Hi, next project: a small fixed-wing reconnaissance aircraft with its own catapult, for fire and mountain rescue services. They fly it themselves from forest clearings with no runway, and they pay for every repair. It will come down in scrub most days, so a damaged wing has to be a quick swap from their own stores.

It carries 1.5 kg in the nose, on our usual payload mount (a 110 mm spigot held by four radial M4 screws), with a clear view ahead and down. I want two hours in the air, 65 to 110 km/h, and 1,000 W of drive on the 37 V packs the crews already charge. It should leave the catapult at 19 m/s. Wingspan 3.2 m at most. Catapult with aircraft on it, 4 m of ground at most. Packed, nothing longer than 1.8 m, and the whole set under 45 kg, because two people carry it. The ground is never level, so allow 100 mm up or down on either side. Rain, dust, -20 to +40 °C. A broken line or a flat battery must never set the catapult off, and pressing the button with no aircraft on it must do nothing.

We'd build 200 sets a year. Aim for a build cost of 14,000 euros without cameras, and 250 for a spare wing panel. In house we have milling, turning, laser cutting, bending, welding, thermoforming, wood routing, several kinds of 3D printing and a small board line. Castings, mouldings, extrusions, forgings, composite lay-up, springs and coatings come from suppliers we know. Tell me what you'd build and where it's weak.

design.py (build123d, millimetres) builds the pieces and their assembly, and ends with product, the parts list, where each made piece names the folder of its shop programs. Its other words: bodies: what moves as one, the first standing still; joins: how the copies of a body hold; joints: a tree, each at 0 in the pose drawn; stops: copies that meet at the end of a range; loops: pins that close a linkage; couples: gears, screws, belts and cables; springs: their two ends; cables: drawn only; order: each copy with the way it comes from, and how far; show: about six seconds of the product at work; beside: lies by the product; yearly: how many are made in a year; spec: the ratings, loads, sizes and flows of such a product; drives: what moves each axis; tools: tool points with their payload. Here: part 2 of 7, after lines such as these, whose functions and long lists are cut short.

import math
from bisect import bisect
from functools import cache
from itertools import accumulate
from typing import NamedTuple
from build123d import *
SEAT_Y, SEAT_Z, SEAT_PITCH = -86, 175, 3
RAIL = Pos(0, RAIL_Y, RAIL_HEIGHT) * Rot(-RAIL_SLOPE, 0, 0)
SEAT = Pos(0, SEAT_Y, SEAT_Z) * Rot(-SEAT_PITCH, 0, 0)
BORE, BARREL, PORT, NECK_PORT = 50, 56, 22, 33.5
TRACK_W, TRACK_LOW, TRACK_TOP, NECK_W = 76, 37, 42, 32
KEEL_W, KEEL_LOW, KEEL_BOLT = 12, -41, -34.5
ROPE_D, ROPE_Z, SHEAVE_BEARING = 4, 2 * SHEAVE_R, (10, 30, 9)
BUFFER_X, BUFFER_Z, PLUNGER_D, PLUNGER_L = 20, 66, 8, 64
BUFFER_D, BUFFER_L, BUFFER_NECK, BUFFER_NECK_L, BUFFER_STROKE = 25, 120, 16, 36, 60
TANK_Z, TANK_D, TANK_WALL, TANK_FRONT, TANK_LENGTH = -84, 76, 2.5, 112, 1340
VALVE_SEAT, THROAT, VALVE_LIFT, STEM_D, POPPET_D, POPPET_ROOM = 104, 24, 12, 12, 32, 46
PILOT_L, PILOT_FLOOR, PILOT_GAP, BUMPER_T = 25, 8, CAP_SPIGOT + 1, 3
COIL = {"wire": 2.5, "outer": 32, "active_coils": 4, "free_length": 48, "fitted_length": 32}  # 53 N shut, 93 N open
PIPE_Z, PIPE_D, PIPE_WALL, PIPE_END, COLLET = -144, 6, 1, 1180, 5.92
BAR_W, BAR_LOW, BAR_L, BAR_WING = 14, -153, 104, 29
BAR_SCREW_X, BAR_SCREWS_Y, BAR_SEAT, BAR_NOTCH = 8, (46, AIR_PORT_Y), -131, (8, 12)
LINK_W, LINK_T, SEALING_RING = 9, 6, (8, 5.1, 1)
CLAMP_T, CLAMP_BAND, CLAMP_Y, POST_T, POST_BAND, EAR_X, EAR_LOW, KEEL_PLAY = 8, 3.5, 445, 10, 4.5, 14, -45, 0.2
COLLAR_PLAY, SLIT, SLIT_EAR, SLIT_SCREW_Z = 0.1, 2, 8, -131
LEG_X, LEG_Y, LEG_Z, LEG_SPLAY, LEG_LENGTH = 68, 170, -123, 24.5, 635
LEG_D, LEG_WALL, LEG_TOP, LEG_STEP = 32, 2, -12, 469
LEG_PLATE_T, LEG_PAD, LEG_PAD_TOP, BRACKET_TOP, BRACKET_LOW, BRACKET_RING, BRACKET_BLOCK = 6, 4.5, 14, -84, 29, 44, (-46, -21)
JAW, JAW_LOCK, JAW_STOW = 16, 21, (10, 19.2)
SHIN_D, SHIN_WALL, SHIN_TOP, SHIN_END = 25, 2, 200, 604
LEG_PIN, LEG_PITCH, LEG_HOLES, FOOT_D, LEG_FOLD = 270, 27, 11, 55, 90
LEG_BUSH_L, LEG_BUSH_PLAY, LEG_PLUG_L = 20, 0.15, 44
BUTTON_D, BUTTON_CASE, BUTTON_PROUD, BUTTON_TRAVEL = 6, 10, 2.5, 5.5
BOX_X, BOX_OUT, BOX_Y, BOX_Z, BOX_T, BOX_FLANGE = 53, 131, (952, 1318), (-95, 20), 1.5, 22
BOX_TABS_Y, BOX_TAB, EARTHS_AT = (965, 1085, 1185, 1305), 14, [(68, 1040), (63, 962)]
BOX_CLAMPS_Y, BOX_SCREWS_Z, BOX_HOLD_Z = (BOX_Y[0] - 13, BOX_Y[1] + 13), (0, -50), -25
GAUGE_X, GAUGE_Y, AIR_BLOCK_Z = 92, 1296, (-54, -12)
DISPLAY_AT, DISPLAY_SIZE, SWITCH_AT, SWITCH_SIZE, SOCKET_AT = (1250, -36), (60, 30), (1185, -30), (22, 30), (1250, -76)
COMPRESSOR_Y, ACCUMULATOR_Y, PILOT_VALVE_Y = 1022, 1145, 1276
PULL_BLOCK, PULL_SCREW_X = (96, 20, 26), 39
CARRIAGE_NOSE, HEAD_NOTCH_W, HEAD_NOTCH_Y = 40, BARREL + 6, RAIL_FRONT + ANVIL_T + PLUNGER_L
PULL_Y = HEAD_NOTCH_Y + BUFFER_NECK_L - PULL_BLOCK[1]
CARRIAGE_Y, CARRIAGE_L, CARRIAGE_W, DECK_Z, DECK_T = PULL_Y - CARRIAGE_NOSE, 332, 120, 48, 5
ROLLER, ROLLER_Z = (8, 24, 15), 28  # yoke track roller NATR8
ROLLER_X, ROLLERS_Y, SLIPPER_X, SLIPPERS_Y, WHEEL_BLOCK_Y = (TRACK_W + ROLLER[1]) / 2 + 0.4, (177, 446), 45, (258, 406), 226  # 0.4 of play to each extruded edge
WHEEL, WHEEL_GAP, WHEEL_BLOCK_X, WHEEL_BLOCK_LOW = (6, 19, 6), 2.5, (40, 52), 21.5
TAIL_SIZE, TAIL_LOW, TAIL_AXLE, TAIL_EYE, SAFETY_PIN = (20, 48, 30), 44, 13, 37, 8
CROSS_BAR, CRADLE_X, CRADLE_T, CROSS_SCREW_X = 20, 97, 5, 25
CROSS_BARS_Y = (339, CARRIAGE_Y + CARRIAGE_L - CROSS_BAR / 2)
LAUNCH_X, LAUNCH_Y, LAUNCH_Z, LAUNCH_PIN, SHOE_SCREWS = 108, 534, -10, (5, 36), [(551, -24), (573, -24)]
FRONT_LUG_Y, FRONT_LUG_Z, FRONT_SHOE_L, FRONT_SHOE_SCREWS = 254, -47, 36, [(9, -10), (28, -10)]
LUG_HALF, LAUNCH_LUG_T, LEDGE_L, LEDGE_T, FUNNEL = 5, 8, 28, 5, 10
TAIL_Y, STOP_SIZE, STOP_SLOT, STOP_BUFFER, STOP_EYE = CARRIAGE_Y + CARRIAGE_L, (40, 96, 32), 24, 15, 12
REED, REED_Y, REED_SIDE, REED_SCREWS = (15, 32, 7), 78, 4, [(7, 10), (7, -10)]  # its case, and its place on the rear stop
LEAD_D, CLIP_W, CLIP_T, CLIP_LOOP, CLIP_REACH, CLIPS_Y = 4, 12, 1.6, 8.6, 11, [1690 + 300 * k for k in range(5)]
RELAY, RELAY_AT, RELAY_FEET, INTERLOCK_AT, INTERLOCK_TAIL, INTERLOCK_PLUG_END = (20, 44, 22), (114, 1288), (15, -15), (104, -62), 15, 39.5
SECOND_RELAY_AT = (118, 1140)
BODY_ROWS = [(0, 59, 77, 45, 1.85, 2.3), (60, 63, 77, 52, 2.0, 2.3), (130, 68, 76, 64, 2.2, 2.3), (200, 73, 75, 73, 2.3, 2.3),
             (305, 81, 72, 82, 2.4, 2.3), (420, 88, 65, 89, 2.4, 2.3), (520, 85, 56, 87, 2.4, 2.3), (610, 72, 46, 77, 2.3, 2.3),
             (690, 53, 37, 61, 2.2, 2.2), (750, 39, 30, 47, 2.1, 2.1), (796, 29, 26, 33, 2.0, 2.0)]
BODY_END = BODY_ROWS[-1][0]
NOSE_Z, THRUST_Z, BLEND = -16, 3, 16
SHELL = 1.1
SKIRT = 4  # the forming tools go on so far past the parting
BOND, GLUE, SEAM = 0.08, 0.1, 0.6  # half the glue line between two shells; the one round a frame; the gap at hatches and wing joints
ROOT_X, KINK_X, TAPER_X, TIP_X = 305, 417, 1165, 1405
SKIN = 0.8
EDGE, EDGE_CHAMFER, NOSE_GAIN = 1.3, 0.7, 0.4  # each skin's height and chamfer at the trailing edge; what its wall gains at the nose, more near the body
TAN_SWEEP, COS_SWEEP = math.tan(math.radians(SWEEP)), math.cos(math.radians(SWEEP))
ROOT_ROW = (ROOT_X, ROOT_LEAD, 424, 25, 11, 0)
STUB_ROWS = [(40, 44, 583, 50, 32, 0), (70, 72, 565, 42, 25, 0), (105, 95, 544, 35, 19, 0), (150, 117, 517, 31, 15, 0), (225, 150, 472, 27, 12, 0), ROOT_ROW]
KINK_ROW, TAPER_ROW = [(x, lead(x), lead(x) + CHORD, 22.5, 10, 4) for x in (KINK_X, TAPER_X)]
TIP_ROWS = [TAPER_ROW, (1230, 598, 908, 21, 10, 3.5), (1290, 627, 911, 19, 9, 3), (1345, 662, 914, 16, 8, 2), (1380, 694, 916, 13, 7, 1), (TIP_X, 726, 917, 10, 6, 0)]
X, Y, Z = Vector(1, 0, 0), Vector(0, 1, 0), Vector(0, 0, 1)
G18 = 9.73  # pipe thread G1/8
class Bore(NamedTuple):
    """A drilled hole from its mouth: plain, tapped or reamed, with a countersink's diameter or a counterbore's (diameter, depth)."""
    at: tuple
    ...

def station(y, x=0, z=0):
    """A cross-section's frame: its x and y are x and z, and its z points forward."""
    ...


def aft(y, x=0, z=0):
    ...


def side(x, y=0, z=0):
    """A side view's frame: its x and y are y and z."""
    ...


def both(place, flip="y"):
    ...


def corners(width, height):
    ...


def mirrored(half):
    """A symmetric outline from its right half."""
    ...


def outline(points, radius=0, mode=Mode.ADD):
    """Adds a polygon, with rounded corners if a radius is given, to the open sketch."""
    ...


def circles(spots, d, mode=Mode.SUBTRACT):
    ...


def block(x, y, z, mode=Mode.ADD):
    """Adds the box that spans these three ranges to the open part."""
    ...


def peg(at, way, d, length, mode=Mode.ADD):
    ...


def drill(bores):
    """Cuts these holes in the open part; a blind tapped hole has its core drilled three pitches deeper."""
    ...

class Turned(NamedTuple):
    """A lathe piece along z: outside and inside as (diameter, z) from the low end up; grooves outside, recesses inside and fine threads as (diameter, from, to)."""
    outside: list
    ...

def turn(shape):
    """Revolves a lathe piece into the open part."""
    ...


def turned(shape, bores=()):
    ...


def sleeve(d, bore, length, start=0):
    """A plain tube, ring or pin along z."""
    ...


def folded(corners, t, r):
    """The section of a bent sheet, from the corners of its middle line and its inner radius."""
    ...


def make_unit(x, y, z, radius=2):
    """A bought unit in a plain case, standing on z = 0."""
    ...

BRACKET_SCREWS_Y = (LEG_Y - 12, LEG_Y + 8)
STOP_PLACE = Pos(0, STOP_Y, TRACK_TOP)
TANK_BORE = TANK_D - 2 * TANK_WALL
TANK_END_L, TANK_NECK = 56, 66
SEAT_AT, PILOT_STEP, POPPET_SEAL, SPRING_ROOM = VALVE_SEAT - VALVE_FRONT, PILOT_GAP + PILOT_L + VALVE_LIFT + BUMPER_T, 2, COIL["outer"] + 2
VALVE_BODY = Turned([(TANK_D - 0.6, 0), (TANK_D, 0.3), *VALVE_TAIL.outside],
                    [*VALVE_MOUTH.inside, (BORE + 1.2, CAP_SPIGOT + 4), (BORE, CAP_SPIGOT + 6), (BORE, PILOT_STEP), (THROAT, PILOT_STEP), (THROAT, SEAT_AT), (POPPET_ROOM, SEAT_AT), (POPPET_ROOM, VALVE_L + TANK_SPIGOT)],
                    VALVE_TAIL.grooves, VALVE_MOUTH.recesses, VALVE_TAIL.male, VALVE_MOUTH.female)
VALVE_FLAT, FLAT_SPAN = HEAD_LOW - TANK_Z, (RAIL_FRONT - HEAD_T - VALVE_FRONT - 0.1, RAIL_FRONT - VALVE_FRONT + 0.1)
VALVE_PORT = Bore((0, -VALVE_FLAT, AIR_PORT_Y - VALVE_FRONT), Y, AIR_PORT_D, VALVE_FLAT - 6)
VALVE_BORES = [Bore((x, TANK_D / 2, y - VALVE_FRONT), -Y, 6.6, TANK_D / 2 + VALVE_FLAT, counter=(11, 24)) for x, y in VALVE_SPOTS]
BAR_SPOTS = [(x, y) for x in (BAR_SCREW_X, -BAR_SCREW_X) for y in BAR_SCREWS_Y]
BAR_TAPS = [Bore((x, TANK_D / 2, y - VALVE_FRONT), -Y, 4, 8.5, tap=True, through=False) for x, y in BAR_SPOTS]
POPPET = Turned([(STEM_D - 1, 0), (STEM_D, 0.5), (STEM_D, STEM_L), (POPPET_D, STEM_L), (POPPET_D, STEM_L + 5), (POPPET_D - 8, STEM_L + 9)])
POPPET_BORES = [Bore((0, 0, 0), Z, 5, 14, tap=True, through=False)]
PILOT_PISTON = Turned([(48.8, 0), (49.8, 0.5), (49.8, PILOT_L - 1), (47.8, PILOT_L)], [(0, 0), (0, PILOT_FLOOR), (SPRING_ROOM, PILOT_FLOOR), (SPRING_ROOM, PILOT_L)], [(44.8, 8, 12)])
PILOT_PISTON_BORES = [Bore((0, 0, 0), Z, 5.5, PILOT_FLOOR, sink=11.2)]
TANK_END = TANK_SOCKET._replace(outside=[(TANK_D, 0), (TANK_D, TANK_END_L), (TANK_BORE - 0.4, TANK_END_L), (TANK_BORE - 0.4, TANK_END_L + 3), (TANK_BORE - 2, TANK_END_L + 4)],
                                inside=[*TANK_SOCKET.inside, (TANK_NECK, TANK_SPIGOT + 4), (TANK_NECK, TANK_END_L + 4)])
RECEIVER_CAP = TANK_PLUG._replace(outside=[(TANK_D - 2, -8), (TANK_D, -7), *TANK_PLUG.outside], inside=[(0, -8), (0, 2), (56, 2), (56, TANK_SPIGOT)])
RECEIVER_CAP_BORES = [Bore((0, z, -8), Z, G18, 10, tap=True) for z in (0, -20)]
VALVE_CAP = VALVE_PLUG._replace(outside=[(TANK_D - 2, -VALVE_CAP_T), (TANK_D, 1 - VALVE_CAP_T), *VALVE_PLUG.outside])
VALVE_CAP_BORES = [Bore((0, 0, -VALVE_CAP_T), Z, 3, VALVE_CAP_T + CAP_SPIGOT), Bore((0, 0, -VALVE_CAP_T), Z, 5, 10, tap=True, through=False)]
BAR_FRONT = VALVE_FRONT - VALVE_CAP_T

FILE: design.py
PILOT_BAR = station(BAR_FRONT + BAR_L)
BAR_SCREWS = [Bore((x, BAR_LOW, BAR_FRONT + BAR_L - y), Y, 4.5, TANK_Z - TANK_D / 2 - BAR_LOW + 2, counter=(7.5, BAR_SEAT - BAR_LOW)) for x, y in BAR_SPOTS]
PILOT_BAR_BORES = [Bore((0, PIPE_Z, 0), Z, G18, 8, tap=True, through=False), Bore((0, PIPE_Z, BAR_L), -Z, 5, 10, tap=True, through=False),
                   *[Bore((0, PIPE_Z, z), way, 4.2, BAR_L / 2) for z, way in ((0, Z), (BAR_L, -Z))]]
PILOT_LINK = station(BAR_FRONT - SEALING_RING[2])
LINK_ENDS = (PIPE_Z - 9, TANK_Z + 9)
BANJO_BORES = [Bore((0, z, LINK_T), -Z, 5.2, LINK_T) for z in (TANK_Z, PIPE_Z)]
LINK_BORES = [Bore((0, end, LINK_T / 2), way, 3, (LINK_ENDS[1] - LINK_ENDS[0]) / 2, through=False) for end, way in zip(LINK_ENDS, (Y, -Y))]


def make_valve_body():
    """The head block lies in the flat across its top, on an O-ring; the flat's ends key the two together."""
    with BuildPart() as piece:
        turn(VALVE_BODY)
        block((-TANK_D, TANK_D), (-VALVE_FLAT, -TANK_D), FLAT_SPAN, Mode.SUBTRACT)
        drill([VALVE_PORT, *VALVE_BORES, *BAR_TAPS])
    return piece.part


def make_poppet():
    return turned(POPPET, POPPET_BORES)


def make_pilot_piston():
    return turned(PILOT_PISTON, PILOT_PISTON_BORES)


def make_poppet_bumper():
    return sleeve(BORE - 0.2, SPRING_ROOM, BUMPER_T)


def make_poppet_seal():
    return sleeve(POPPET_D, STEM_D, POPPET_SEAL)


def coil_spring(sizes):
    return sleeve(sizes["outer"], sizes["outer"] - 2 * sizes["wire"], sizes["fitted_length"])


def make_poppet_spring():
    return coil_spring(COIL)


def make_valve_cap():
    return turned(VALVE_CAP, VALVE_CAP_BORES)


@cache
def bar_section():
    """A keel whose flanks run up toward the valve's sides."""
    with BuildSketch() as section:
        outline(mirrored([(BAR_W / 2, BAR_LOW), (BAR_WING, TANK_Z - 28), (BAR_WING, TANK_Z)]), 3)
        circles([(0, TANK_Z)], TANK_D)
    return section.sketch


def make_pilot_bar():
    with BuildPart() as piece:
        extrude(bar_section(), amount=BAR_L)
        with BuildSketch(Plane((0, BAR_LOW, 0), x_dir=Z, z_dir=Y)):  # the counterbores start from flat notches
            with Locations(*[(b.at[2], 2 * b.at[0]) for b in BAR_SCREWS]):
                SlotCenterToCenter(2 * BAR_SCREW_X, BAR_NOTCH[0], rotation=90)
        extrude(amount=BAR_NOTCH[1], mode=Mode.SUBTRACT)
        drill(PILOT_BAR_BORES + BAR_SCREWS)
    return piece.part


def make_pilot_link():
    """Leads the pilot air from the bar to the middle of the cap, and keeps the cap from unscrewing."""
    with BuildPart() as piece:
        block((-LINK_W / 2, LINK_W / 2), LINK_ENDS, (0, LINK_T))
        drill(BANJO_BORES + LINK_BORES)
    return piece.part


@cache
def make_banjo_screw():
    waist = -SEALING_RING[2] - LINK_T / 2
    with BuildPart() as piece:
        turn(Turned([(4.2, -16), (5, -15.6), (5, waist - 2), (4, waist - 2), (4, waist + 2), (5, waist + 2), (5, 0), (8.5, 0), (8.5, 1.6), (7, 2.4)], [(2, -16), (2, waist + 1), (0, waist + 1), (0, 2.4)]))
        peg((-3, 0, waist), X, 1.6, 6, Mode.SUBTRACT)
        with BuildSketch(Plane.XY.offset(2.4)):
            RegularPolygon(1.5, 6, major_radius=False)
        extrude(amount=-2, mode=Mode.SUBTRACT)
    return piece.part


def make_receiver():
    return sleeve(TANK_D, TANK_BORE, TANK_LENGTH - 2 * TANK_END_L, TANK_END_L)


def make_receiver_end():
    """The tube is too long for the lathe, so its threaded ends are welded on and dressed flush"""
    return turned(TANK_END)


def make_receiver_cap():
    return turned(RECEIVER_CAP, RECEIVER_CAP_BORES)


PIPE_FRONT = BAR_FRONT + BAR_L + 2


def make_pilot_pipe():
    return sleeve(PIPE_D, PIPE_D - 2 * PIPE_WALL, PIPE_END - PIPE_FRONT)


def make_pipe_union():
    return turned(Turned([(12, -17), (12, 19)], [(COLLET, -17), (COLLET, 0), (4.4, 0), (4.4, 2), (COLLET, 2), (COLLET, 19)]))


def keel_slot():
    outline(mirrored([((KEEL_W + KEEL_PLAY) / 2, KEEL_LOW - KEEL_PLAY), ((KEEL_W + KEEL_PLAY) / 2, 0)]), mode=Mode.SUBTRACT)


def keel_bore(z):
    """The screw is tapped into the keel and draws this ear against it."""
    return Bore((-EAR_X, KEEL_BOLT, z), X, 5.5, EAR_X - KEEL_W / 2)


CLAMP_BORES = [Bore((-SLIT_EAR, SLIT_SCREW_Z, 0), X, 4.5, SLIT_EAR - SLIT / 2), Bore((SLIT / 2, SLIT_SCREW_Z, 0), X, 4, SLIT_EAR - SLIT / 2, tap=True), keel_bore(0)]
BOX_CLAMP_BORES = CLAMP_BORES + [Bore((BOX_X, z, 0), -X, 5, 12, tap=True, through=z > -40) for z in (*BOX_SCREWS_Z, BOX_HOLD_Z)]


def clamp(t, band, post=False):
    """A collar that hangs from the keel. Its slit is below and has nothing in it: of its 2, the screw takes 0.3 to close the band on the receiver. The pilot pipe runs through its ears."""
    with BuildPart() as piece:
        with BuildSketch():
            circles([(0, TANK_Z)], TANK_D + COLLAR_PLAY + 2 * band, Mode.ADD)
            outline(mirrored([(EAR_X, TANK_Z), (EAR_X, -BARREL / 2 - 0.5)]), 1)
            outline(mirrored([(SLIT_EAR, PIPE_Z - 8), (SLIT_EAR, TANK_Z)]), 4)
            if post:
                outline([(30, TANK_Z - 20), (BOX_X, TANK_Z - 10), (BOX_X, 10), (BOX_X - 12, 10), (BOX_X - 12, -38), (26, -56)], 2)
            circles([(0, TANK_Z)], TANK_D + COLLAR_PLAY)
            keel_slot()
            circles([(0, PIPE_Z)], PIPE_D + 1.4)
            outline(mirrored([(SLIT / 2, PIPE_Z - 10), (SLIT / 2, TANK_Z)]), mode=Mode.SUBTRACT)
        extrude(amount=t / 2, both=True)
        drill(BOX_CLAMP_BORES if post else CLAMP_BORES)
    return piece.part


def make_receiver_clamp():
    return clamp(CLAMP_T, CLAMP_BAND)


def make_box_clamp():
    return clamp(POST_T, POST_BAND, post=True)


# ---------------------------------------------------------------- launcher: bipod
# The legs lean forward past their pivots, so that the load presses them against the front leg plate, and a screw locks each against the jolt of a shot.
# They fold aft, and the same screw, in its second hole, then lies under the leg and keeps it up. The lower legs slide in three bushes each, and a sprung button sets their length in steps of 27.

LEG_DOWN = Vector(math.sin(math.radians(LEG_SPLAY)), 0, -math.cos(math.radians(LEG_SPLAY)))
LEG_OUT = Vector(-LEG_DOWN.Z, 0, LEG_DOWN.X)
LEGS = both(Location(Plane((LEG_X, LEG_Y, LEG_Z), x_dir=LEG_OUT, z_dir=LEG_DOWN)))
FORK_HALF, LEG_TRAVEL = LEG_D / 2 + 0.2, LEG_HOLES // 2 * LEG_PITCH
BRACKET = station(LEG_Y)
BRACKET_FACE = LEG_D / 2 + LEG_PAD + LEG_PLATE_T


def on_leg(out, down, hand=1):
    """A point of a leg plate, measured from a leg's pivot."""
    point = Vector(LEG_X, 0, LEG_Z) + LEG_OUT * out + LEG_DOWN * down
    return hand * point.X, point.Z


JAW_BORES = [Bore((*on_leg(-FORK_HALF, down, hand), -back), Vector(-hand * LEG_OUT.X, -LEG_OUT.Z, 0), d, JAW, tap=True)
             for hand in (1, -1) for back, down, d in ((0, 0, 8), (0, JAW_LOCK, 6), (*JAW_STOW, 6))]
PLATE_SPOTS = [on_leg(out, down, hand) for hand in (1, -1) for out, down in ((6, -33), (-FORK_HALF - JAW / 2, -10))]
LEG_PLATE_TAPS = [Bore((x, z, -FORK_HALF), Z, 5, 12, tap=True, through=False) for x, z in PLATE_SPOTS]
LEG_PLATE_SCREWS = [Bore((x, z, -FORK_HALF - LEG_PLATE_T), Z, 5.5, LEG_PLATE_T) for x, z in PLATE_SPOTS]
BRACKET_BORES = [keel_bore(LEG_Y - y) for y in BRACKET_SCREWS_Y]


@cache
def bracket_outline(*cuts):
    """A yoke round the receiver whose top bears under the rail; each cut is taken from both sides."""
    inner = -FORK_HALF - JAW
    with BuildSketch() as plan:
        outline(mirrored([(0, TANK_Z - BRACKET_RING), on_leg(inner - 18, -14), on_leg(inner, -4), on_leg(inner, BRACKET_LOW), on_leg(FORK_HALF, BRACKET_LOW),
                          on_leg(FORK_HALF, BRACKET_TOP), (BARREL / 2 - 2, -BARREL / 2)])[1:], 6.5)
        for cut in cuts:
            for hand in (1, -1):
                outline([(hand * x, z) for x, z in cut], 5.5, Mode.SUBTRACT)
        circles([(0, TANK_Z)], TANK_D + 0.4)
        keel_slot()
    return plan.sketch


def leg_room(top, bottom=60, inner=-FORK_HALF):
    return tuple(on_leg(out, down) for out, down in ((inner, top), (40, top), (40, bottom), (inner, bottom)))


def make_front_leg_plate():
    """The plate, on its back a pad for each leg, and between the legs the core, into which pivots and locks are screwed."""
    shoulder, ear = leg_room(-130, BRACKET_BLOCK[0], -5), ((EAR_X, EAR_LOW), (LEG_X, EAR_LOW), (LEG_X, 0), (EAR_X, 0))
    with BuildPart() as piece:
        for z, thick, cuts in ((BRACKET_FACE, LEG_PLATE_T, ()), (LEG_D / 2 + LEG_PAD, LEG_PAD, (leg_room(BRACKET_BLOCK[1], LEG_PAD_TOP), shoulder, ear)),
                               (LEG_D / 2, LEG_D / 2 + FORK_HALF, (leg_room(BRACKET_BLOCK[1]), shoulder, ear))):
            extrude(Plane.XY.offset(z) * bracket_outline(*cuts), amount=thick, dir=-Z)
        drill([*JAW_BORES, *LEG_PLATE_TAPS, *BRACKET_BORES])
    return piece.part


def make_rear_leg_plate():
    """Each leg folds through a gap in it, and stops under its edge."""
    with BuildPart() as piece:
        extrude(Plane.XY.offset(-FORK_HALF) * bracket_outline(leg_room(-LEG_D / 2)), amount=LEG_PLATE_T, dir=-Z)
        drill(LEG_PLATE_SCREWS)
    return piece.part


PIVOT_SLEEVE = Turned([(11.3, -FORK_HALF), (11.9, 0.5 - FORK_HALF), (11.9, FORK_HALF), (16, FORK_HALF), (16, FORK_HALF + 1.8)], [(8.2, -FORK_HALF), (8.2, FORK_HALF + 1.8)])  # the pivot screw tightens on it and leaves the leg free
HIP_BORES = [Bore((LEG_D / 2, 0, z), -X, d, LEG_D) for z, d in ((0, 12), (JAW_LOCK, 6.2))]
THIGH_BORES = [*HIP_BORES, *[Bore((LEG_D / 2, 0, LEG_PIN - LEG_TRAVEL + k * LEG_PITCH), -X, BUTTON_D + 0.1, 2 * LEG_WALL) for k in range(LEG_HOLES)]]
SHIN_BORES = [Bore((SHIN_D / 2, 0, LEG_PIN), -X, BUTTON_CASE + 0.1, SHIN_D)]
THIGH_BORE, SHIN_BORE = LEG_D - 2 * LEG_WALL, SHIN_D - 2 * SHIN_WALL
LEG_PLUG = Turned([(THIGH_BORE - 0.1, LEG_TOP), (THIGH_BORE - 0.1, LEG_TOP + LEG_PLUG_L - 1), (THIGH_BORE - 1.5, LEG_TOP + LEG_PLUG_L)])  # keeps the screws from crushing the tube
LEG_BUSH = Turned([(THIGH_BORE - LEG_BUSH_PLAY - less, z) for less, z in ((0.6, 0), (0, 0.6), (0, LEG_BUSH_L - 0.6), (0.6, LEG_BUSH_L))], [(SHIN_D + LEG_BUSH_PLAY, z) for z in (0, LEG_BUSH_L)])
LEG_BUSHES_Z = (SHIN_TOP, LEG_STEP - 2 * LEG_BUSH_L - LEG_TRAVEL, LEG_STEP - LEG_BUSH_L)  # two on the lower leg; the second stops it at the third, in the upper leg's mouth
FOOT_PLUG = Turned([(SHIN_BORE - 1.5, -20), (SHIN_BORE - 0.1, -19), (SHIN_BORE - 0.1, 0), (SHIN_D + 2, 0), (SHIN_D + 2, 3), (SHIN_D, 4)])
FOOT_PLUG_BORES = [Bore((0, 0, 4), -Z, 10, 24, tap=True)]
FOOT_BALLS = [(RAIL * leg * Pos(0, 0, LEG_LENGTH)).position for leg in LEGS]
BUTTON_HALF, BUTTON_TIP = SHIN_D / 2 - 0.5, LEG_D / 2 + BUTTON_PROUD


def make_pivot_sleeve():
    return turned(PIVOT_SLEEVE)


def make_upper_leg():
    return turned(Turned([(LEG_D, LEG_TOP), (LEG_D, LEG_STEP)], [(THIGH_BORE, LEG_TOP), (THIGH_BORE, LEG_STEP)]), THIGH_BORES)


def make_lower_leg():
    return turned(Turned([(SHIN_D, SHIN_TOP), (SHIN_D, SHIN_END)], [(SHIN_BORE, SHIN_TOP), (SHIN_BORE, SHIN_END)]), SHIN_BORES)


def make_leg_plug():
    return turned(LEG_PLUG, HIP_BORES)


def make_leg_bush():
    return turned(LEG_BUSH)


def make_button_case():
    """A sprung button, sold as a cartridge; its spring is left undrawn."""
    with BuildPart() as piece:
        peg((0, 0, -BUTTON_HALF), Z, BUTTON_CASE, 2 * BUTTON_HALF)
        peg((0, 0, -BUTTON_TRAVEL), Z, BUTTON_D + 2.1, BUTTON_TRAVEL + 2, Mode.SUBTRACT)
        peg((0, 0, 0), Z, BUTTON_D + 0.05, BUTTON_HALF, Mode.SUBTRACT)
    return piece.part


def make_leg_button():
    return turned(Turned([(BUTTON_D + 2, 0), (BUTTON_D + 2, 2), (BUTTON_D, 2), (BUTTON_D, BUTTON_TIP - 1.8), (BUTTON_D - 1.4, BUTTON_TIP - 0.5), (2, BUTTON_TIP)]))


def make_foot_plug():
    return turned(FOOT_PLUG, FOOT_PLUG_BORES)


def make_foot_stud():
    """The ball is at the origin, the M10 stud points to -z."""
    neck = LEG_LENGTH - SHIN_END - 4
    with BuildPart() as piece:
        Sphere(7)
        peg((0, 0, 0), -Z, 7, neck)
        with BuildSketch(Plane.XY.offset(-neck)):
            RegularPolygon(7, 6, major_radius=False)
        extrude(amount=12)
        peg((0, 0, -neck), -Z, 10, 22)
    return piece.part


def make_foot_base():
    low = -FOOT_BALLS[0].Z
    with BuildPart() as piece:
        turn(Turned([(FOOT_D, low), (FOOT_D, low + 4), (22, 0), (18, 2)]))
        Sphere(7.05, mode=Mode.SUBTRACT)
    return piece.part


# ---------------------------------------------------------------- launcher: compressor box

BOX_MID, BOX_INSIDE, BOX_FLOOR = sum(BOX_Y) / 2, BOX_X + BOX_T, BOX_Z[0] + BOX_T
BOX_HALF = (BOX_Y[1] - BOX_Y[0]) / 2 + BOX_FLANGE
BOX_BACK = station(BOX_MID)
BOX_BACK_LINE = [(x, z) for x, z in ((BOX_OUT + 2, BOX_Z[1] - BOX_T / 2), (BOX_X + BOX_T / 2, BOX_Z[1] - BOX_T / 2), (BOX_X + BOX_T / 2, BOX_Z[0] + BOX_T / 2), (BOX_OUT + 2, BOX_Z[0] + BOX_T / 2))]
BOX_COVER_LINE = [(x, way * y) for way in (-1, 1) for x, y in [(BOX_INSIDE + BOX_T / 2, BOX_HALF), (BOX_INSIDE + BOX_T / 2, BOX_HALF - BOX_FLANGE - BOX_T / 2), (BOX_OUT - BOX_T / 2, BOX_HALF - BOX_FLANGE - BOX_T / 2)][::-way]]
COMPRESSOR_AT, ACCUMULATOR_AT, PILOT_VALVE_AT = (92, COMPRESSOR_Y), (82, ACCUMULATOR_Y), (68, PILOT_VALVE_Y)
UNIT_FEET, PILOT_IN, PILOT_OUT = (28, -28), (0, -47, 10), (0, -10, -10)
FLOOR_SCREWS = [(x, y + k) for x, y in (COMPRESSOR_AT, ACCUMULATOR_AT, PILOT_VALVE_AT) for k in UNIT_FEET]
RELAY_SCREWS = [(x, y + k) for x, y in (RELAY_AT, SECOND_RELAY_AT) for k in RELAY_FEET]
HOSE_HOLE, OUTLET_HOLE = (GAUGE_X, GAUGE_Y), (PILOT_VALVE_AT[0], PILOT_VALVE_Y + PILOT_OUT[1])
AIR_BLOCK = Pos(BOX_INSIDE, GAUGE_Y, 0)
AIR_BLOCK_L, AIR_BLOCK_W, AIR_PORT = 52, 30, GAUGE_X - BOX_INSIDE
AIR_BLOCK_SCREWS_Z, AIR_PORTS_Z, SENSOR_Z = (-21, -45), (-25, -41), -33
AIR_BLOCK_BORES = [Bore((AIR_PORT, 0, AIR_BLOCK_Z[1]), -Z, 5, AIR_BLOCK_Z[1] - AIR_BLOCK_Z[0]),
                   *[Bore((AIR_PORT, 0, z), way, G18, 7, tap=True, through=False) for z, way in zip(AIR_BLOCK_Z, (Z, -Z))],
                   *[b for z in AIR_PORTS_Z for b in (Bore((AIR_PORT, -AIR_BLOCK_W / 2, z), Y, G18, 7, tap=True, through=False), Bore((AIR_PORT, -AIR_BLOCK_W / 2, z), Y, 4, AIR_BLOCK_W / 2))],
                   Bore((AIR_BLOCK_L, 0, SENSOR_Z), -X, G18, 7, tap=True, through=False), Bore((AIR_BLOCK_L, 0, SENSOR_Z), -X, 3, AIR_BLOCK_L - AIR_PORT - 1),
                   *[Bore((0, 0, z), X, 4, 9, tap=True, through=False) for z in AIR_BLOCK_SCREWS_Z]]


def make_box_back():
    with BuildPart() as piece:
        extrude(folded(BOX_BACK_LINE, BOX_T, BOX_T), amount=BOX_HALF, both=True)
        with BuildSketch(Plane.XZ):
            for way in (1, -1):
                outline([(BOX_X + 14, way * BOX_HALF), (BOX_OUT + 2, way * (BOX_HALF - BOX_FLANGE + 2)), (BOX_OUT + 2, way * BOX_HALF)])
        extrude(amount=-BOX_Z[0], both=True, mode=Mode.SUBTRACT)
        drill([Bore((BOX_X, z, BOX_MID - y), X, 5.5, BOX_T) for y in BOX_CLAMPS_Y for z in (*BOX_SCREWS_Z, BOX_HOLD_Z)])
        drill([Bore((BOX_X, z, BOX_MID - GAUGE_Y), X, 4.5, BOX_T) for z in AIR_BLOCK_SCREWS_Z])
        drill([Bore((x, BOX_Z[0], BOX_MID - y), Y, d, BOX_T) for spots, d in ((FLOOR_SCREWS + RELAY_SCREWS, 4.5), ([HOSE_HOLE], 10), ([OUTLET_HOLE], 13)) for x, y in spots])
        for x, z, way in ((120, BOX_Z[0], Y), (BOX_X, 4, X)):  # cooling air in and out
            drill([Bore((x, z, BOX_MID - COMPRESSOR_Y + 14 * k), way, 7, BOX_T) for k in range(-3, 4)])
        drill([Bore((x, BOX_Z[1], BOX_MID - y), -Y, d, BOX_T) for x, y, d in ((GAUGE_X, GAUGE_Y, 40), *[(*at, 5.5) for at in EARTHS_AT])])
        for y in BOX_TABS_Y:
            block((BOX_OUT - BOX_T - 0.2, BOX_OUT + 3), BOX_Z, (BOX_MID - y - BOX_TAB / 2 - 0.3, BOX_MID - y + BOX_TAB / 2 + 0.3), Mode.SUBTRACT)
    return piece.part

def make_box_cover():
    low, high = BOX_FLOOR + 0.3, BOX_Z[1] - BOX_T - 0.3
    with BuildPart() as piece:
        extrude(Plane.XY.offset(low) * folded(BOX_COVER_LINE, BOX_T, BOX_T), amount=high - low, dir=Z)
        for z in ((low, low + 2), (high - 2, high)):
            block((BOX_X, BOX_X + 8), (-BOX_HALF, BOX_HALF), z, Mode.SUBTRACT)
        for y in BOX_TABS_Y:
            block((BOX_OUT - BOX_T, BOX_OUT), (y - BOX_MID - BOX_TAB / 2, y - BOX_MID + BOX_TAB / 2), (BOX_Z[0] - 2, BOX_Z[1] + 2))
        drill([Bore((BOX_INSIDE, y - BOX_MID, z), X, 5.5, BOX_T) for y in BOX_CLAMPS_Y for z in BOX_SCREWS_Z])
        drill([Bore((BOX_INSIDE, y - BOX_MID, BOX_HOLD_Z), X, 10.5, BOX_T) for y in BOX_CLAMPS_Y])  # clear of the screws that hold the box
        drill([Bore((INTERLOCK_AT[0], BOX_Y[1] - BOX_MID, INTERLOCK_AT[1]), -Y, 10.2, BOX_T)])
        with BuildSketch(Plane.YZ.offset(BOX_OUT)):
            for (y, z), (wide, high) in ((DISPLAY_AT, DISPLAY_SIZE), (SWITCH_AT, SWITCH_SIZE)):
                with Locations((y - BOX_MID, z)):
                    Rectangle(wide + 0.2, high + 0.2)
            circles([(SOCKET_AT[0] - BOX_MID, SOCKET_AT[1])], 12.2, Mode.ADD)
        extrude(amount=-BOX_T, mode=Mode.SUBTRACT)
    return piece.part


def make_grommet():
    return turned(Turned([(12.5, -2), (12.5, 0), (10, 0), (10, BOX_T), (12.5, BOX_T), (12.5, BOX_T + 2)], [(PIPE_D + 0.4, -2), (PIPE_D + 0.4, BOX_T + 2)]))


def make_air_block():
    with BuildPart() as piece:
        block((0, AIR_BLOCK_L), (-AIR_BLOCK_W / 2, AIR_BLOCK_W / 2), AIR_BLOCK_Z)
        drill(AIR_BLOCK_BORES)
    return piece.part


def make_gauge_case():
    return turned(Turned([(G18, -6), (G18, 0), (15, 0), (15, 16), (39, 16), (39, 42)], [(0, -6), (0, 40), (36, 40), (36, 41.5), (34, 41.5), (34, 42)]))


def make_gauge_dial():
    return sleeve(36, 0, 1.5, 40)


UNIT_THREADS = [{"male": False, "d": 4, "pitch": 0.7, "from": [0, y, 0], "to": [0, y, 8]} for y in UNIT_FEET]
UNIT_BORES = [Bore((0, y, 0), Z, 4, 8) for y in UNIT_FEET]


def make_compressor():
    with BuildPart() as piece:
        block((-18, 18), (-55, 55), (0, 12))
        peg((0, -58, 30), Y, 44, 72)
        block((-24, 24), (14, 58), (6, 54))
        peg((0, 36, 54), Z, 30, 34)
        for k in range(4):
            peg((0, 36, 62 + 6 * k), Z, 40, 2)
        drill(UNIT_BORES)
    return piece.part


def make_accumulator():
    with BuildPart() as piece:
        add(make_unit(50, 110, 90, 4))
        for x in (12, -12):
            peg((x, -42, 90), Z, 7, 6)
        drill(UNIT_BORES)
    return piece.part


def make_pilot_valve():
    with BuildPart() as piece:
        block((-9, 9), (-35, 35), (0, 27))
        block((-11, 11), (7, 35), (0, 34))
        peg(PILOT_IN, Y, 12, 12)
        peg(PILOT_OUT, Z, 12, 10)
        drill(UNIT_BORES)
    return piece.part


def make_pressure_sensor():
    with BuildPart() as piece:
        turn(Turned([(G18, -6), (G18, 0), (12, 0), (12, 18)]))
        with BuildSketch():
            RegularPolygon(7, 6, major_radius=False)
        extrude(amount=6)
    return piece.part


def make_panel_unit(wide, high, deep):
    """A meter or switch that snaps into the cover; the panel's face is z = 0."""
    with BuildPart() as piece:
        add(make_unit(wide + 4, high + 4, 2))
        block((-wide / 2, wide / 2), (-high / 2, high / 2), (-deep, 0))
        for way in (1, -1):
            block((-5, 5), (way * high / 2, way * (high / 2 + 0.6)), (-BOX_T - 3, -BOX_T - 0.1))
    return piece.part


def make_fire_socket():
    return turned(Turned([(12, -14), (12, 0), (15, 0), (15, 5)], [(0, -14), (0, -2), (9, -2), (9, 5)]))


# ---------------------------------------------------------------- launcher: interlock
# A magnet in the aircraft's belly closes two reed switches on the rear stop, and only when the aircraft lies on the carriage and the carriage is home.
# The launch button draws two fire relays in series, each through its own switch. The switches open as the carriage starts, so the relays hold themselves until the button is let go.
# The lead runs along the right side of the keel, and is unplugged at the box when the rail is parted; unplugged or broken, it bars the shot.

REED_PLACE, INTERLOCK = STOP_PLACE * Pos(0, REED_Y, STOP_SIZE[2]), aft(BOX_Y[1], *INTERLOCK_AT)
RELAY_BORES = [Bore((0, y, 0), Z, 4, 8) for y in RELAY_FEET]


def make_reed_switch():
    """The reed lies along y, over x = 0."""
    wide, long, high = REED
    with BuildPart() as piece:
        block((-REED_SIDE, wide - REED_SIDE), (-long / 2, long / 2), (0, high))
        drill([Bore((x, y, high), -Z, 3.4, high) for x, y in REED_SCREWS])
    return piece.part


def make_lead_clip():
    """Its legs lie under z = 0, round the screw. Band and rubber lining are one piece"""
    loop = [(-CLIP_REACH, CLIP_LOOP / 2 - CLIP_T)]
    with BuildPart() as piece:
        with BuildSketch(Plane.XZ):
            outline([(-CLIP_REACH, -CLIP_T), (CLIP_W / 2, -CLIP_T), (CLIP_W / 2, 0), (-CLIP_REACH, 0)])
            circles(loop, CLIP_LOOP, Mode.ADD)
            circles(loop, LEAD_D)
        extrude(amount=CLIP_W / 2, both=True)
        drill([Bore((0, 0, 0), -Z, 5.3, CLIP_T)])
    return piece.part


def make_fire_relay():
    with BuildPart() as piece:
        add(make_unit(*RELAY))
        drill(RELAY_BORES)
    return piece.part


def make_interlock_socket():
    """M8, A-coded. Insert and contacts are left plain"""
    return turned(Turned([(6, -INTERLOCK_TAIL), (6, -12), (10, -12), (10, 0), (13, 0), (13, 3)], [(0, -INTERLOCK_TAIL), (0, -4), (8, -4), (8, 3)]))


def make_interlock_plug():
    """M8, A-coded. Body, ring and pins are one piece"""
    return turned(Turned([(7.2, -3.5), (8, -3.1), (8, 3), (10, 3), (10, 7.5), (12.5, 7.5), (12.5, 29.5), (11, 29.5), (11, INTERLOCK_PLUG_END)]))


# ---------------------------------------------------------------- launcher: carriage
# The rope pulls the block at its nose, whose two buffers end the shot on the anvils of the head.
# Four pins under the wing roots lie in open shoes on the cradle plates: the rear two are pushed, the front two
# keep the nose from rising, and the aircraft flies on out of all four when the buffers stop the carriage. Pins and sockets lie along the rail,
# and the front shoes stand 10 under the path of the rear lugs. To load it, the aircraft is laid on the shoes' ledges and slid back into their funnels.
# The pull tips the carriage nose up: two wheels under the track in front and two on it behind take that. The slippers bear it at rest and as it stops.

DECK_TOP, CROSS_Z = DECK_Z + DECK_T, DECK_Z + DECK_T + CROSS_BAR / 2
ROLLERS = [(x, y) for y in ROLLERS_Y for x in (ROLLER_X, -ROLLER_X)]
SLIPPER_L, SLIPPER_SCREWS, SLIPPER_GROOVE = 36, (10, -10), TRACK_W / 2 + 0.8 - SLIPPER_X
SLIPPERS = [place for y in SLIPPERS_Y for place in both(Pos(SLIPPER_X, y, DECK_Z))]
SLIPPER_BORES = [Bore((0, y, 0), -Z, 4, 18, tap=True) for y in SLIPPER_SCREWS]
WHEEL_BLOCK_SCREWS = corners(sum(WHEEL_BLOCK_X), 10)
WHEEL_BLOCKS, TAIL = both(Pos(0, WHEEL_BLOCK_Y, 0)), Pos(0, TAIL_Y, 0)
WHEEL_BLOCK_BORES = [Bore((WHEEL_BLOCK_X[0], 0, TRACK_LOW - 0.1 - WHEEL[1] / 2), X, WHEEL[0], WHEEL_BLOCK_X[1] - WHEEL_BLOCK_X[0], tap=True),
                     *[Bore((x, y, DECK_Z), -Z, 4, 12, tap=True, through=False) for x, y in WHEEL_BLOCK_SCREWS[:2]]]
TAIL_BORES = [Bore((TAIL_SIZE[0] / 2, TAIL_AXLE, TRACK_TOP + WHEEL[1] / 2), -X, WHEEL[0], TAIL_SIZE[0], tap=True), Bore((0, 0, ROPE_Z), Y, 6, 17, tap=True, through=False),
              Bore((TAIL_SIZE[0] / 2, TAIL_EYE, ROPE_Z), -X, SAFETY_PIN + 1, TAIL_SIZE[0], sink=11)]
AXLES = [*[place * WHEEL_BLOCK_BORES[0].seat() for place in WHEEL_BLOCKS], *both(TAIL * TAIL_BORES[0].seat())]
WHEELS = [axle * Pos(0, 0, WHEEL_GAP) for axle in AXLES]
CROSS_BAR_BORES = [*[Bore((way * CRADLE_X, 0, 0), -X * way, 8, 18, tap=True, through=False) for way in (1, -1)],
                   *[Bore((x, 0, -CROSS_BAR / 2), Z, 8, CROSS_BAR, tap=True) for x in (CROSS_SCREW_X, -CROSS_SCREW_X)], Bore((0, -CROSS_BAR / 2, ROPE_Z - CROSS_Z), Y, 6.6, CROSS_BAR)]
PULL = Pos(0, PULL_Y, 0)
PULL_BORES = [*[Bore((x, PULL_BLOCK[1] / 2, DECK_TOP), Z, 8, 17, tap=True, through=False) for x in (PULL_SCREW_X, -PULL_SCREW_X)],
              *[Bore((x, PULL_BLOCK[1], BUFFER_Z), -Y, BUFFER_NECK, PULL_BLOCK[1], tap=True) for x in (BUFFER_X, -BUFFER_X)], Bore((0, 0, ROPE_Z), Y, 5, PULL_BLOCK[1])]
BUFFERS = [PULL * b.seat() for b in PULL_BORES[2:4]]


def seated(y, z):
    """A point of the aircraft's side view, in the rail's."""
    point = (SEAT * Pos(0, y, z)).position
    return point.Y, point.Z


(FRONT_SHOE_Y, FRONT_SHOE_Z), FRONT_SHOE_HALF = seated(FRONT_LUG_Y + 1, FRONT_LUG_Z), LAUNCH_X - CRADLE_X - CRADLE_T
FRONT_SHOE = Pos(LAUNCH_X, FRONT_SHOE_Y, FRONT_SHOE_Z)
FRONT_SHOE_BORES = [Bore((FRONT_SHOE_HALF, y, z), -X, 4.5, 2 * FRONT_SHOE_HALF) for y, z in FRONT_SHOE_SCREWS]
CRADLE_BORES = [Bore((y, z, CRADLE_T / 2), -Z, 4, CRADLE_T, tap=True) for y, z in (*[seated(*at) for at in SHOE_SCREWS], *[(FRONT_SHOE_Y + y, FRONT_SHOE_Z + z) for y, z in FRONT_SHOE_SCREWS])]


def make_carriage_plate():
    """The notch in its nose passes the head's post as the buffers close."""
    front, back, half = CARRIAGE_Y, CARRIAGE_Y + CARRIAGE_L, CARRIAGE_W / 2
    with BuildPart() as piece:
        with BuildSketch():
            outline(mirrored([(HEAD_NOTCH_W / 2, HEAD_NOTCH_Y), (HEAD_NOTCH_W / 2, front), (PULL_BLOCK[0] / 2, front), (half, front + 18), (half, front + 40), (54, front + 56),
                              (54, back - 76), (half, back - 60), (half, back)]), 6)
            for y in ((PULL_Y + 30, CROSS_BARS_Y[0] - 20), (CROSS_BARS_Y[0] + 20, back - 30)):
                outline(mirrored([(24, y[0]), (24, y[1])]), 10, Mode.SUBTRACT)
            circles(ROLLERS, 8.2)
            circles([(x, y + k) for x in (SLIPPER_X, -SLIPPER_X) for y in SLIPPERS_Y for k in SLIPPER_SCREWS], 4.5)
            circles([(x, y) for x in (CROSS_SCREW_X, -CROSS_SCREW_X) for y in CROSS_BARS_Y], 8.4)
            circles([(x, PULL_Y + PULL_BLOCK[1] / 2) for x in (PULL_SCREW_X, -PULL_SCREW_X)], 8.2)
            circles([(x, WHEEL_BLOCK_Y + y) for x, y in WHEEL_BLOCK_SCREWS], 4.5)
        extrude(amount=DECK_T)
    return piece.part


def make_pull_block():
    with BuildPart() as piece:
        with Locations((0, 0, DECK_TOP)):
            Box(*PULL_BLOCK, align=(Align.CENTER, Align.MIN, Align.MIN))
        drill(PULL_BORES)
    return piece.part


PLUNGER_GUIDE, PLUNGER_CAP = 6, 4


def make_front_buffer():
    """A viscoelastic buffer's case, its neck toward -z. Each takes 360 J with 8 kN."""
    neck = -BUFFER_NECK_L
    return turned(Turned([(BUFFER_NECK, neck), (BUFFER_NECK, 0), (BUFFER_D, 0), (BUFFER_D, BUFFER_L - 2), (BUFFER_D - 4, BUFFER_L)],
                         [(PLUNGER_D + 0.05, neck), (PLUNGER_D + 0.05, 0), (PLUNGER_D + 4.1, 0), (PLUNGER_D + 4.1, BUFFER_STROKE + PLUNGER_GUIDE), (0, BUFFER_STROKE + PLUNGER_GUIDE), (0, BUFFER_L)]))


def make_buffer_plunger():
    tip = -BUFFER_NECK_L - PLUNGER_L
    return turned(Turned([(12, tip), (14, tip + 1), (14, tip + PLUNGER_CAP), (PLUNGER_D, tip + PLUNGER_CAP), (PLUNGER_D, 0), (PLUNGER_D + 4, 0), (PLUNGER_D + 4, PLUNGER_GUIDE)]))


def make_roller_inner():
    bore, outside, width = ROLLER
    return sleeve(outside - 9, bore, width)


def make_roller_outer():
    _, outside, width = ROLLER
    return turned(Turned([(outside - 1, 0.5), (outside, 1), (outside, width - 1), (outside - 1, width - 0.5)], [(outside - 8.9, 0.5), (outside - 8.9, width - 0.5)]))


ROLLER_SPACER = Turned([(12, 0), (12, 5)], [(8.2, 0), (8.2, 5)])


def make_roller_spacer():
    return turned(ROLLER_SPACER)


WHEEL_SPACER = Turned([(9.5, 0), (9.5, WHEEL_GAP)], [(6.2, 0), (6.2, WHEEL_GAP)])


def make_wheel_spacer():
    return turned(WHEEL_SPACER)


def make_wheel_block():
    with BuildPart() as piece:
        block(WHEEL_BLOCK_X, (-CROSS_BAR / 2, CROSS_BAR / 2), (WHEEL_BLOCK_LOW, DECK_Z))
        drill(WHEEL_BLOCK_BORES)
    return piece.part


def make_tail_block():
    """Carries the rear wheels and the eye for the safety pin."""
    with BuildPart() as piece:
        with Locations((0, 0, TAIL_LOW)):
            Box(*TAIL_SIZE, align=(Align.CENTER, Align.MIN, Align.MIN))
        drill(TAIL_BORES)
    return piece.part


def make_slipper():
    low, high, end = TRACK_LOW - 0.4 - DECK_Z, TRACK_TOP + 0.3 - DECK_Z, SLIPPER_L / 2
    with BuildPart() as piece:
        block((-15, 6), (-end, end), (-18, 0))
        with BuildSketch(Plane.YZ.offset(SLIPPER_GROOVE)):
            outline(mirrored([(end - 4, low), (end, low - 1), (end, high + 1), (end - 4, high)]))
        extrude(amount=-15, mode=Mode.SUBTRACT)
        drill(SLIPPER_BORES)
    return piece.part


def make_cross_bar():
    with BuildPart() as piece:
        Box(2 * CRADLE_X, CROSS_BAR, CROSS_BAR)
        drill(CROSS_BAR_BORES)
    return piece.part


def make_cradle_plate():
    front, back = CROSS_BARS_Y
    with BuildPart() as piece:
        with BuildSketch():
            outline([(front - 12, DECK_TOP - 1), (back + 14, DECK_TOP - 1), seated(580, -12), seated(544, -12), (400, 100), (front - 30, 100),
                     (FRONT_SHOE_Y + FRONT_SHOE_L + 2, FRONT_SHOE_Z + 2), (FRONT_SHOE_Y, FRONT_SHOE_Z + 2), (FRONT_SHOE_Y, FRONT_SHOE_Z - 17), (FRONT_SHOE_Y + FRONT_SHOE_L, FRONT_SHOE_Z - 20)], 4)
            outline([(410, 66), (back - 12, 76), (back - 6, 120)], 4, Mode.SUBTRACT)
            outline([(front + 16, 64), (390, 64), (404, 88), (front + 16, 88)], 6, Mode.SUBTRACT)
            circles([(y, CROSS_Z) for y in CROSS_BARS_Y], 8.4)
        extrude(amount=CRADLE_T / 2, both=True)
        drill(CRADLE_BORES)
    return piece.part


def pin_socket(place):
    """Adds the ledge on which a lug rests to the open shoe, and cuts the socket for its pin; y of the place lies along the rail."""
    top = -LUG_HALF - 0.2
    with BuildSketch(Plane(place * side(0))) as ledge:
        outline([(-LEDGE_L, top - 2), (4 - LEDGE_L, top), (8, top), (8, top - LEDGE_T - 4), (-LEDGE_L, top - LEDGE_T)])
    extrude(ledge.sketch, amount=FRONT_SHOE_HALF, both=True)
    drill([Bore(tuple((place * Pos(0, -0.5, 0)).position), Plane(place).y_dir, LAUNCH_PIN[0] + 0.4, 18, sink=FUNNEL)])


def along_rail(y, z):
    """A launch pin's frame in the aircraft."""
    return Pos(LAUNCH_X, y, z) * Rot(SEAT_PITCH, 0, 0)


def make_front_shoe():
    with BuildPart() as piece:
        with BuildSketch(Plane.YZ):
            outline([(0, -16), (FRONT_SHOE_L, -16), (FRONT_SHOE_L, -2), (20, 7), (0, 7)], 1)
        extrude(amount=FRONT_SHOE_HALF, both=True)
        pin_socket(Location())
        drill(FRONT_SHOE_BORES)
    return piece.part


PUSH_SHOE_X = (CRADLE_X, CRADLE_X + 17)
PUSH_SHOE_BORES = [Bore((PUSH_SHOE_X[1], y, z), -X, 4.5, 12, counter=(8, 5)) for y, z in SHOE_SCREWS]


@cache
def make_left_push_shoe():
    edge = [(x, stub_row(x)[2] + 2) for x in (PUSH_SHOE_X[0] - 1, PUSH_SHOE_X[1] + 1)]
    with BuildPart() as piece:
        with BuildSketch(Plane.YZ.offset(PUSH_SHOE_X[0])):
            outline([(LAUNCH_Y, -19), (545, -33), (579, -33), (579, 2), (566, 12), (LAUNCH_Y, 12)], 3)
        extrude(amount=PUSH_SHOE_X[1] - PUSH_SHOE_X[0])
        block((0, CRADLE_X + CRADLE_T), (520, 590), (-40, -11.7), Mode.SUBTRACT)
        with BuildSketch(Plane.XY.offset(-4)):
            outline([*edge, (edge[1][0], 520), (edge[0][0], 520)])
        extrude(amount=9.5, mode=Mode.SUBTRACT)
        pin_socket(along_rail(LAUNCH_Y, LAUNCH_Z))
        drill(PUSH_SHOE_BORES)
    return piece.part


def opposite(left):
    """The right-hand piece to a left-hand one."""
    with BuildPart() as piece:
        add(left)
        mirror(about=Plane.YZ, mode=Mode.REPLACE)
    return piece.part


def make_right_push_shoe():
    return opposite(make_left_push_shoe())


# ---------------------------------------------------------------- aircraft: outer shapes

def arch(y, half, high, power):
    """Half a superellipse across the body at y. A negative height hangs it downward."""
    turns = [k * math.pi / 400 for k in range(401)]
    fine = [Vector(half * math.copysign(abs(math.cos(t)) ** (2 / power), math.cos(t)), y, high * abs(math.sin(t)) ** (2 / power) if 0 < k < 400 else 0) for k, t in enumerate(turns)]
    run = [0, *accumulate((b - a).length for a, b in zip(fine, fine[1:]))]
    spots = [(bisect(run, s := run[-1] * k / 12) - 1, s) for k in range(1, 12)]
    points = [fine[0], *(fine[i] + (fine[i + 1] - fine[i]) * ((s - run[i]) / (run[i + 1] - run[i])) for i, s in spots), fine[-1]]
    ways = [Vector(-0.05, 0, way * math.copysign(1, high)).normalized() * (run[-1] / 12) for way in (1, -1)]
    return Edge.make_spline(points, ways, parameters=list(range(13)), scale=False)


def closed(curve, z):
    """The curve, closed by straight lines to height z."""
    a, b = curve @ 0, curve @ 1
    corners = [b, Vector(b.X, b.Y, z), Vector(a.X, a.Y, z), a]
    return Wire([curve, *(Edge.make_line(p, q) for p, q in zip(corners, corners[1:]) if (p - q).length > 1e-6)])


def body_row(y, wall=0.0):
    """Half width, depth, height and fullness of the body at y, on curves that never overshoot the rows."""
    rates = [[(v - u) / (b[0] - a[0]) for u, v in zip(a, b)] for a, b in zip(BODY_ROWS, BODY_ROWS[1:])]
    slopes = [rates[0], *([2 * p * q / (p + q) if p * q > 0 else 0 for p, q in zip(a, b)] for a, b in zip(rates, rates[1:])), rates[-1]]
    k = min(max(bisect([r[0] for r in BODY_ROWS], y) - 1, 0), len(rates) - 1)
    h = BODY_ROWS[k + 1][0] - BODY_ROWS[k][0]
    t = (y - BODY_ROWS[k][0]) / h
    row = [(1 + 2 * t) * (1 - t) ** 2 * a + t * (1 - t) ** 2 * h * p + t * t * (3 - 2 * t) * b + t * t * (t - 1) * h * q
           for a, b, p, q in zip(BODY_ROWS[k], BODY_ROWS[k + 1], slopes[k], slopes[k + 1])]
    return [*(v - wall for v in row[1:4]), *row[4:]]


def crown(y):
    return body_row(y)[2]


def body_top(x, y):
    half, _, high, power, _ = body_row(y)
    return high * (1 - (abs(x) / half) ** power) ** (1 / power)


def body_arches(y, row):
    half, deep, high, above, below = row
    return {1: arch(y, half, high, above), -1: arch(y, half, -deep, below)}


@cache
def fuselage(half, wall=0.0, skirt=0.0):
    """The upper (1) or lower (-1) half of the body without its stubs; a skirt carries it on past the parting."""
    return Solid.make_loft([closed(body_arches(y, body_row(y, wall))[half], -half * skirt) for y in (BODY_END * k / 14 for k in range(15))])


def slab(halves, plane, thick):
    """What lies between a plane and its parallel, of an upper and a lower half."""
    upper, lower = (solid.split(plane).split(plane.offset(thick), Keep.BOTTOM) for solid in halves)
    return upper.fuse(lower, glue=True)


def body_plug(front, back, glue=GLUE):
    """What fills the body between two stations, less the glue line."""
    return slab([fuselage(half, SHELL + glue) for half in (1, -1)], Plane(aft(front)), back - front)


def cut_at(solids, plane):
    """The section of these solids, in the plane's own coordinates."""
    faces = [plane.to_local_coords(face) for solid in solids for face in solid.intersect(Face.make_rect(3000, 3000, plane)).faces()]
    return Sketch() + [face if face.normal_at().Z > 0 else -face for face in faces]


def thickness(s):
    """NACA four-digit thickness at s of the chord, 1 at its highest."""
    return 10 * (0.2969 * math.sqrt(s) - 0.126 * s - 0.3516 * s ** 2 + 0.2843 * s ** 3 - 0.1036 * s ** 4)


def between(rows, x):
    a, b = next((a, b) for a, b in zip(rows, rows[1:]) if x <= b[0])
    return tuple(u + (v - u) * (x - a[0]) / (b[0] - a[0]) for u, v in zip(a, b))


def stub_row(x):
    return between(STUB_ROWS, x)


def wing_row(x):
    return between([ROOT_ROW, KINK_ROW, *TIP_ROWS], x)


def skin_z(row, y, half, wall=0.0):
    """Height of the upper (1) or lower (-1) face of a wing station at y, or of the face so far under it."""
    def height(at):
        s = min(max((at - row[1]) / (row[2] - row[1]), 0), 1)
        rear = max(s - 0.4, 0) / 0.6
        return EDGE * s + (row[3 if half > 0 else 4] - 0.3 * EDGE) * thickness(s) - half * row[5] * 6.75 * rear ** 2 * (1 - rear)
    slope = (height(y + 0.1) - height(y - 0.1)) / 0.2 / COS_SWEEP
    return half * max(height(y) - wall * math.hypot(1, slope), 0.1)


def aerofoil(row, half, wall=0.0):
    nose, tail = row[1] + wall + (NOSE_GAIN * max(2 - row[0] / ROOT_X, 1) if wall > 0 else 0), row[2] - wall
    spots = [nose + (tail - nose) * (k / 10) ** 2 for k in range(1, 11)]
    return Edge.make_spline([Vector(row[0], nose, 0), *(Vector(row[0], y, skin_z(row, y, half, wall)) for y in spots)], parameters=list(range(11)))


def wing_section(row, wall):
    upper, lower = aerofoil(row, 1, wall), aerofoil(row, -1, wall)
    return Wire([upper, Edge.make_line(upper @ 1, lower @ 1), lower])


def wing_plug(rows, wall):
    """What fills the wing between these stations, so far under its outside."""
    return Solid.make_loft([wing_section(row, wall) for row in rows], ruled=True)


@cache
def stub(half, wall=0.0, skirt=0.0):
    return Solid.make_loft([closed(aerofoil(row, half, wall), -half * skirt * 0.9) for row in STUB_ROWS])


def stub_plug(inner, outer, wall=SHELL + GLUE):
    """What fills the left stub between two stations, so far under its outside."""
    return slab([stub(half, wall) for half in (1, -1)], Plane(side(inner)), outer - inner)


@cache
def centre_section(half, wall=0.0, skirt=0.0):
    """The upper or lower half of the body with both wing stubs blended in."""
    whole = fuselage(half, wall, skirt).fuse(stub(half, wall, skirt), stub(half, wall, skirt).mirror(Plane.YZ))
    creases = [edge for edge in whole.edges() if edge.length > 400 and abs((edge @ 0.5).X) < 100 and half * (edge @ 0.5).Z > 10]
    return whole.fillet(BLEND + wall, creases)


@cache
def centre_shell(half):
    outside = centre_section(half)
    trailing = [edge for edge in outside.edges() if abs((edge @ 0).X - (edge @ 1).X) > 10 and (edge @ 0.5).Y < STUB_ROWS[0][2] and min((edge @ 0).Y, (edge @ 1).Y) > ROOT_ROW[2] - 1 and half * (edge @ 0.5).Z > 1]
    return outside.chamfer(EDGE_CHAMFER, None, trailing).cut(centre_section(half, SHELL, SKIRT))


def tip(section):
    return Solid.make_loft([section(row) for row in TIP_ROWS])


def panel(section):
    """The left wing panel, lofted through the wires that section(row) gives."""
    inner = Solid.make_loft([section(row) for row in (wing_row(ROOT_X + SEAM), KINK_ROW, TAPER_ROW)], ruled=True)
    return inner.fuse(tip(section), glue=True)


def wing_inside(half):
    return panel(lambda row: closed(aerofoil(row, half, SKIN), -half * SKIRT))


def wing_skin(half):
    def section(row):
        outer, inner = aerofoil((*row[:2], row[2] - SKIN, *row[3:]), half), aerofoil(row, half, SKIN)
        a, b = outer @ 1, inner @ 1
        heel = [a, Vector(a.X, row[2], b.Z), Vector(a.X, row[2], 0), Vector(b.X, b.Y, 0), b]
        return Wire([outer, *(Edge.make_line(p, q) for p, q in zip(heel, heel[1:])), inner, Edge.make_line(inner @ 0, outer @ 0)])
    return panel(section)
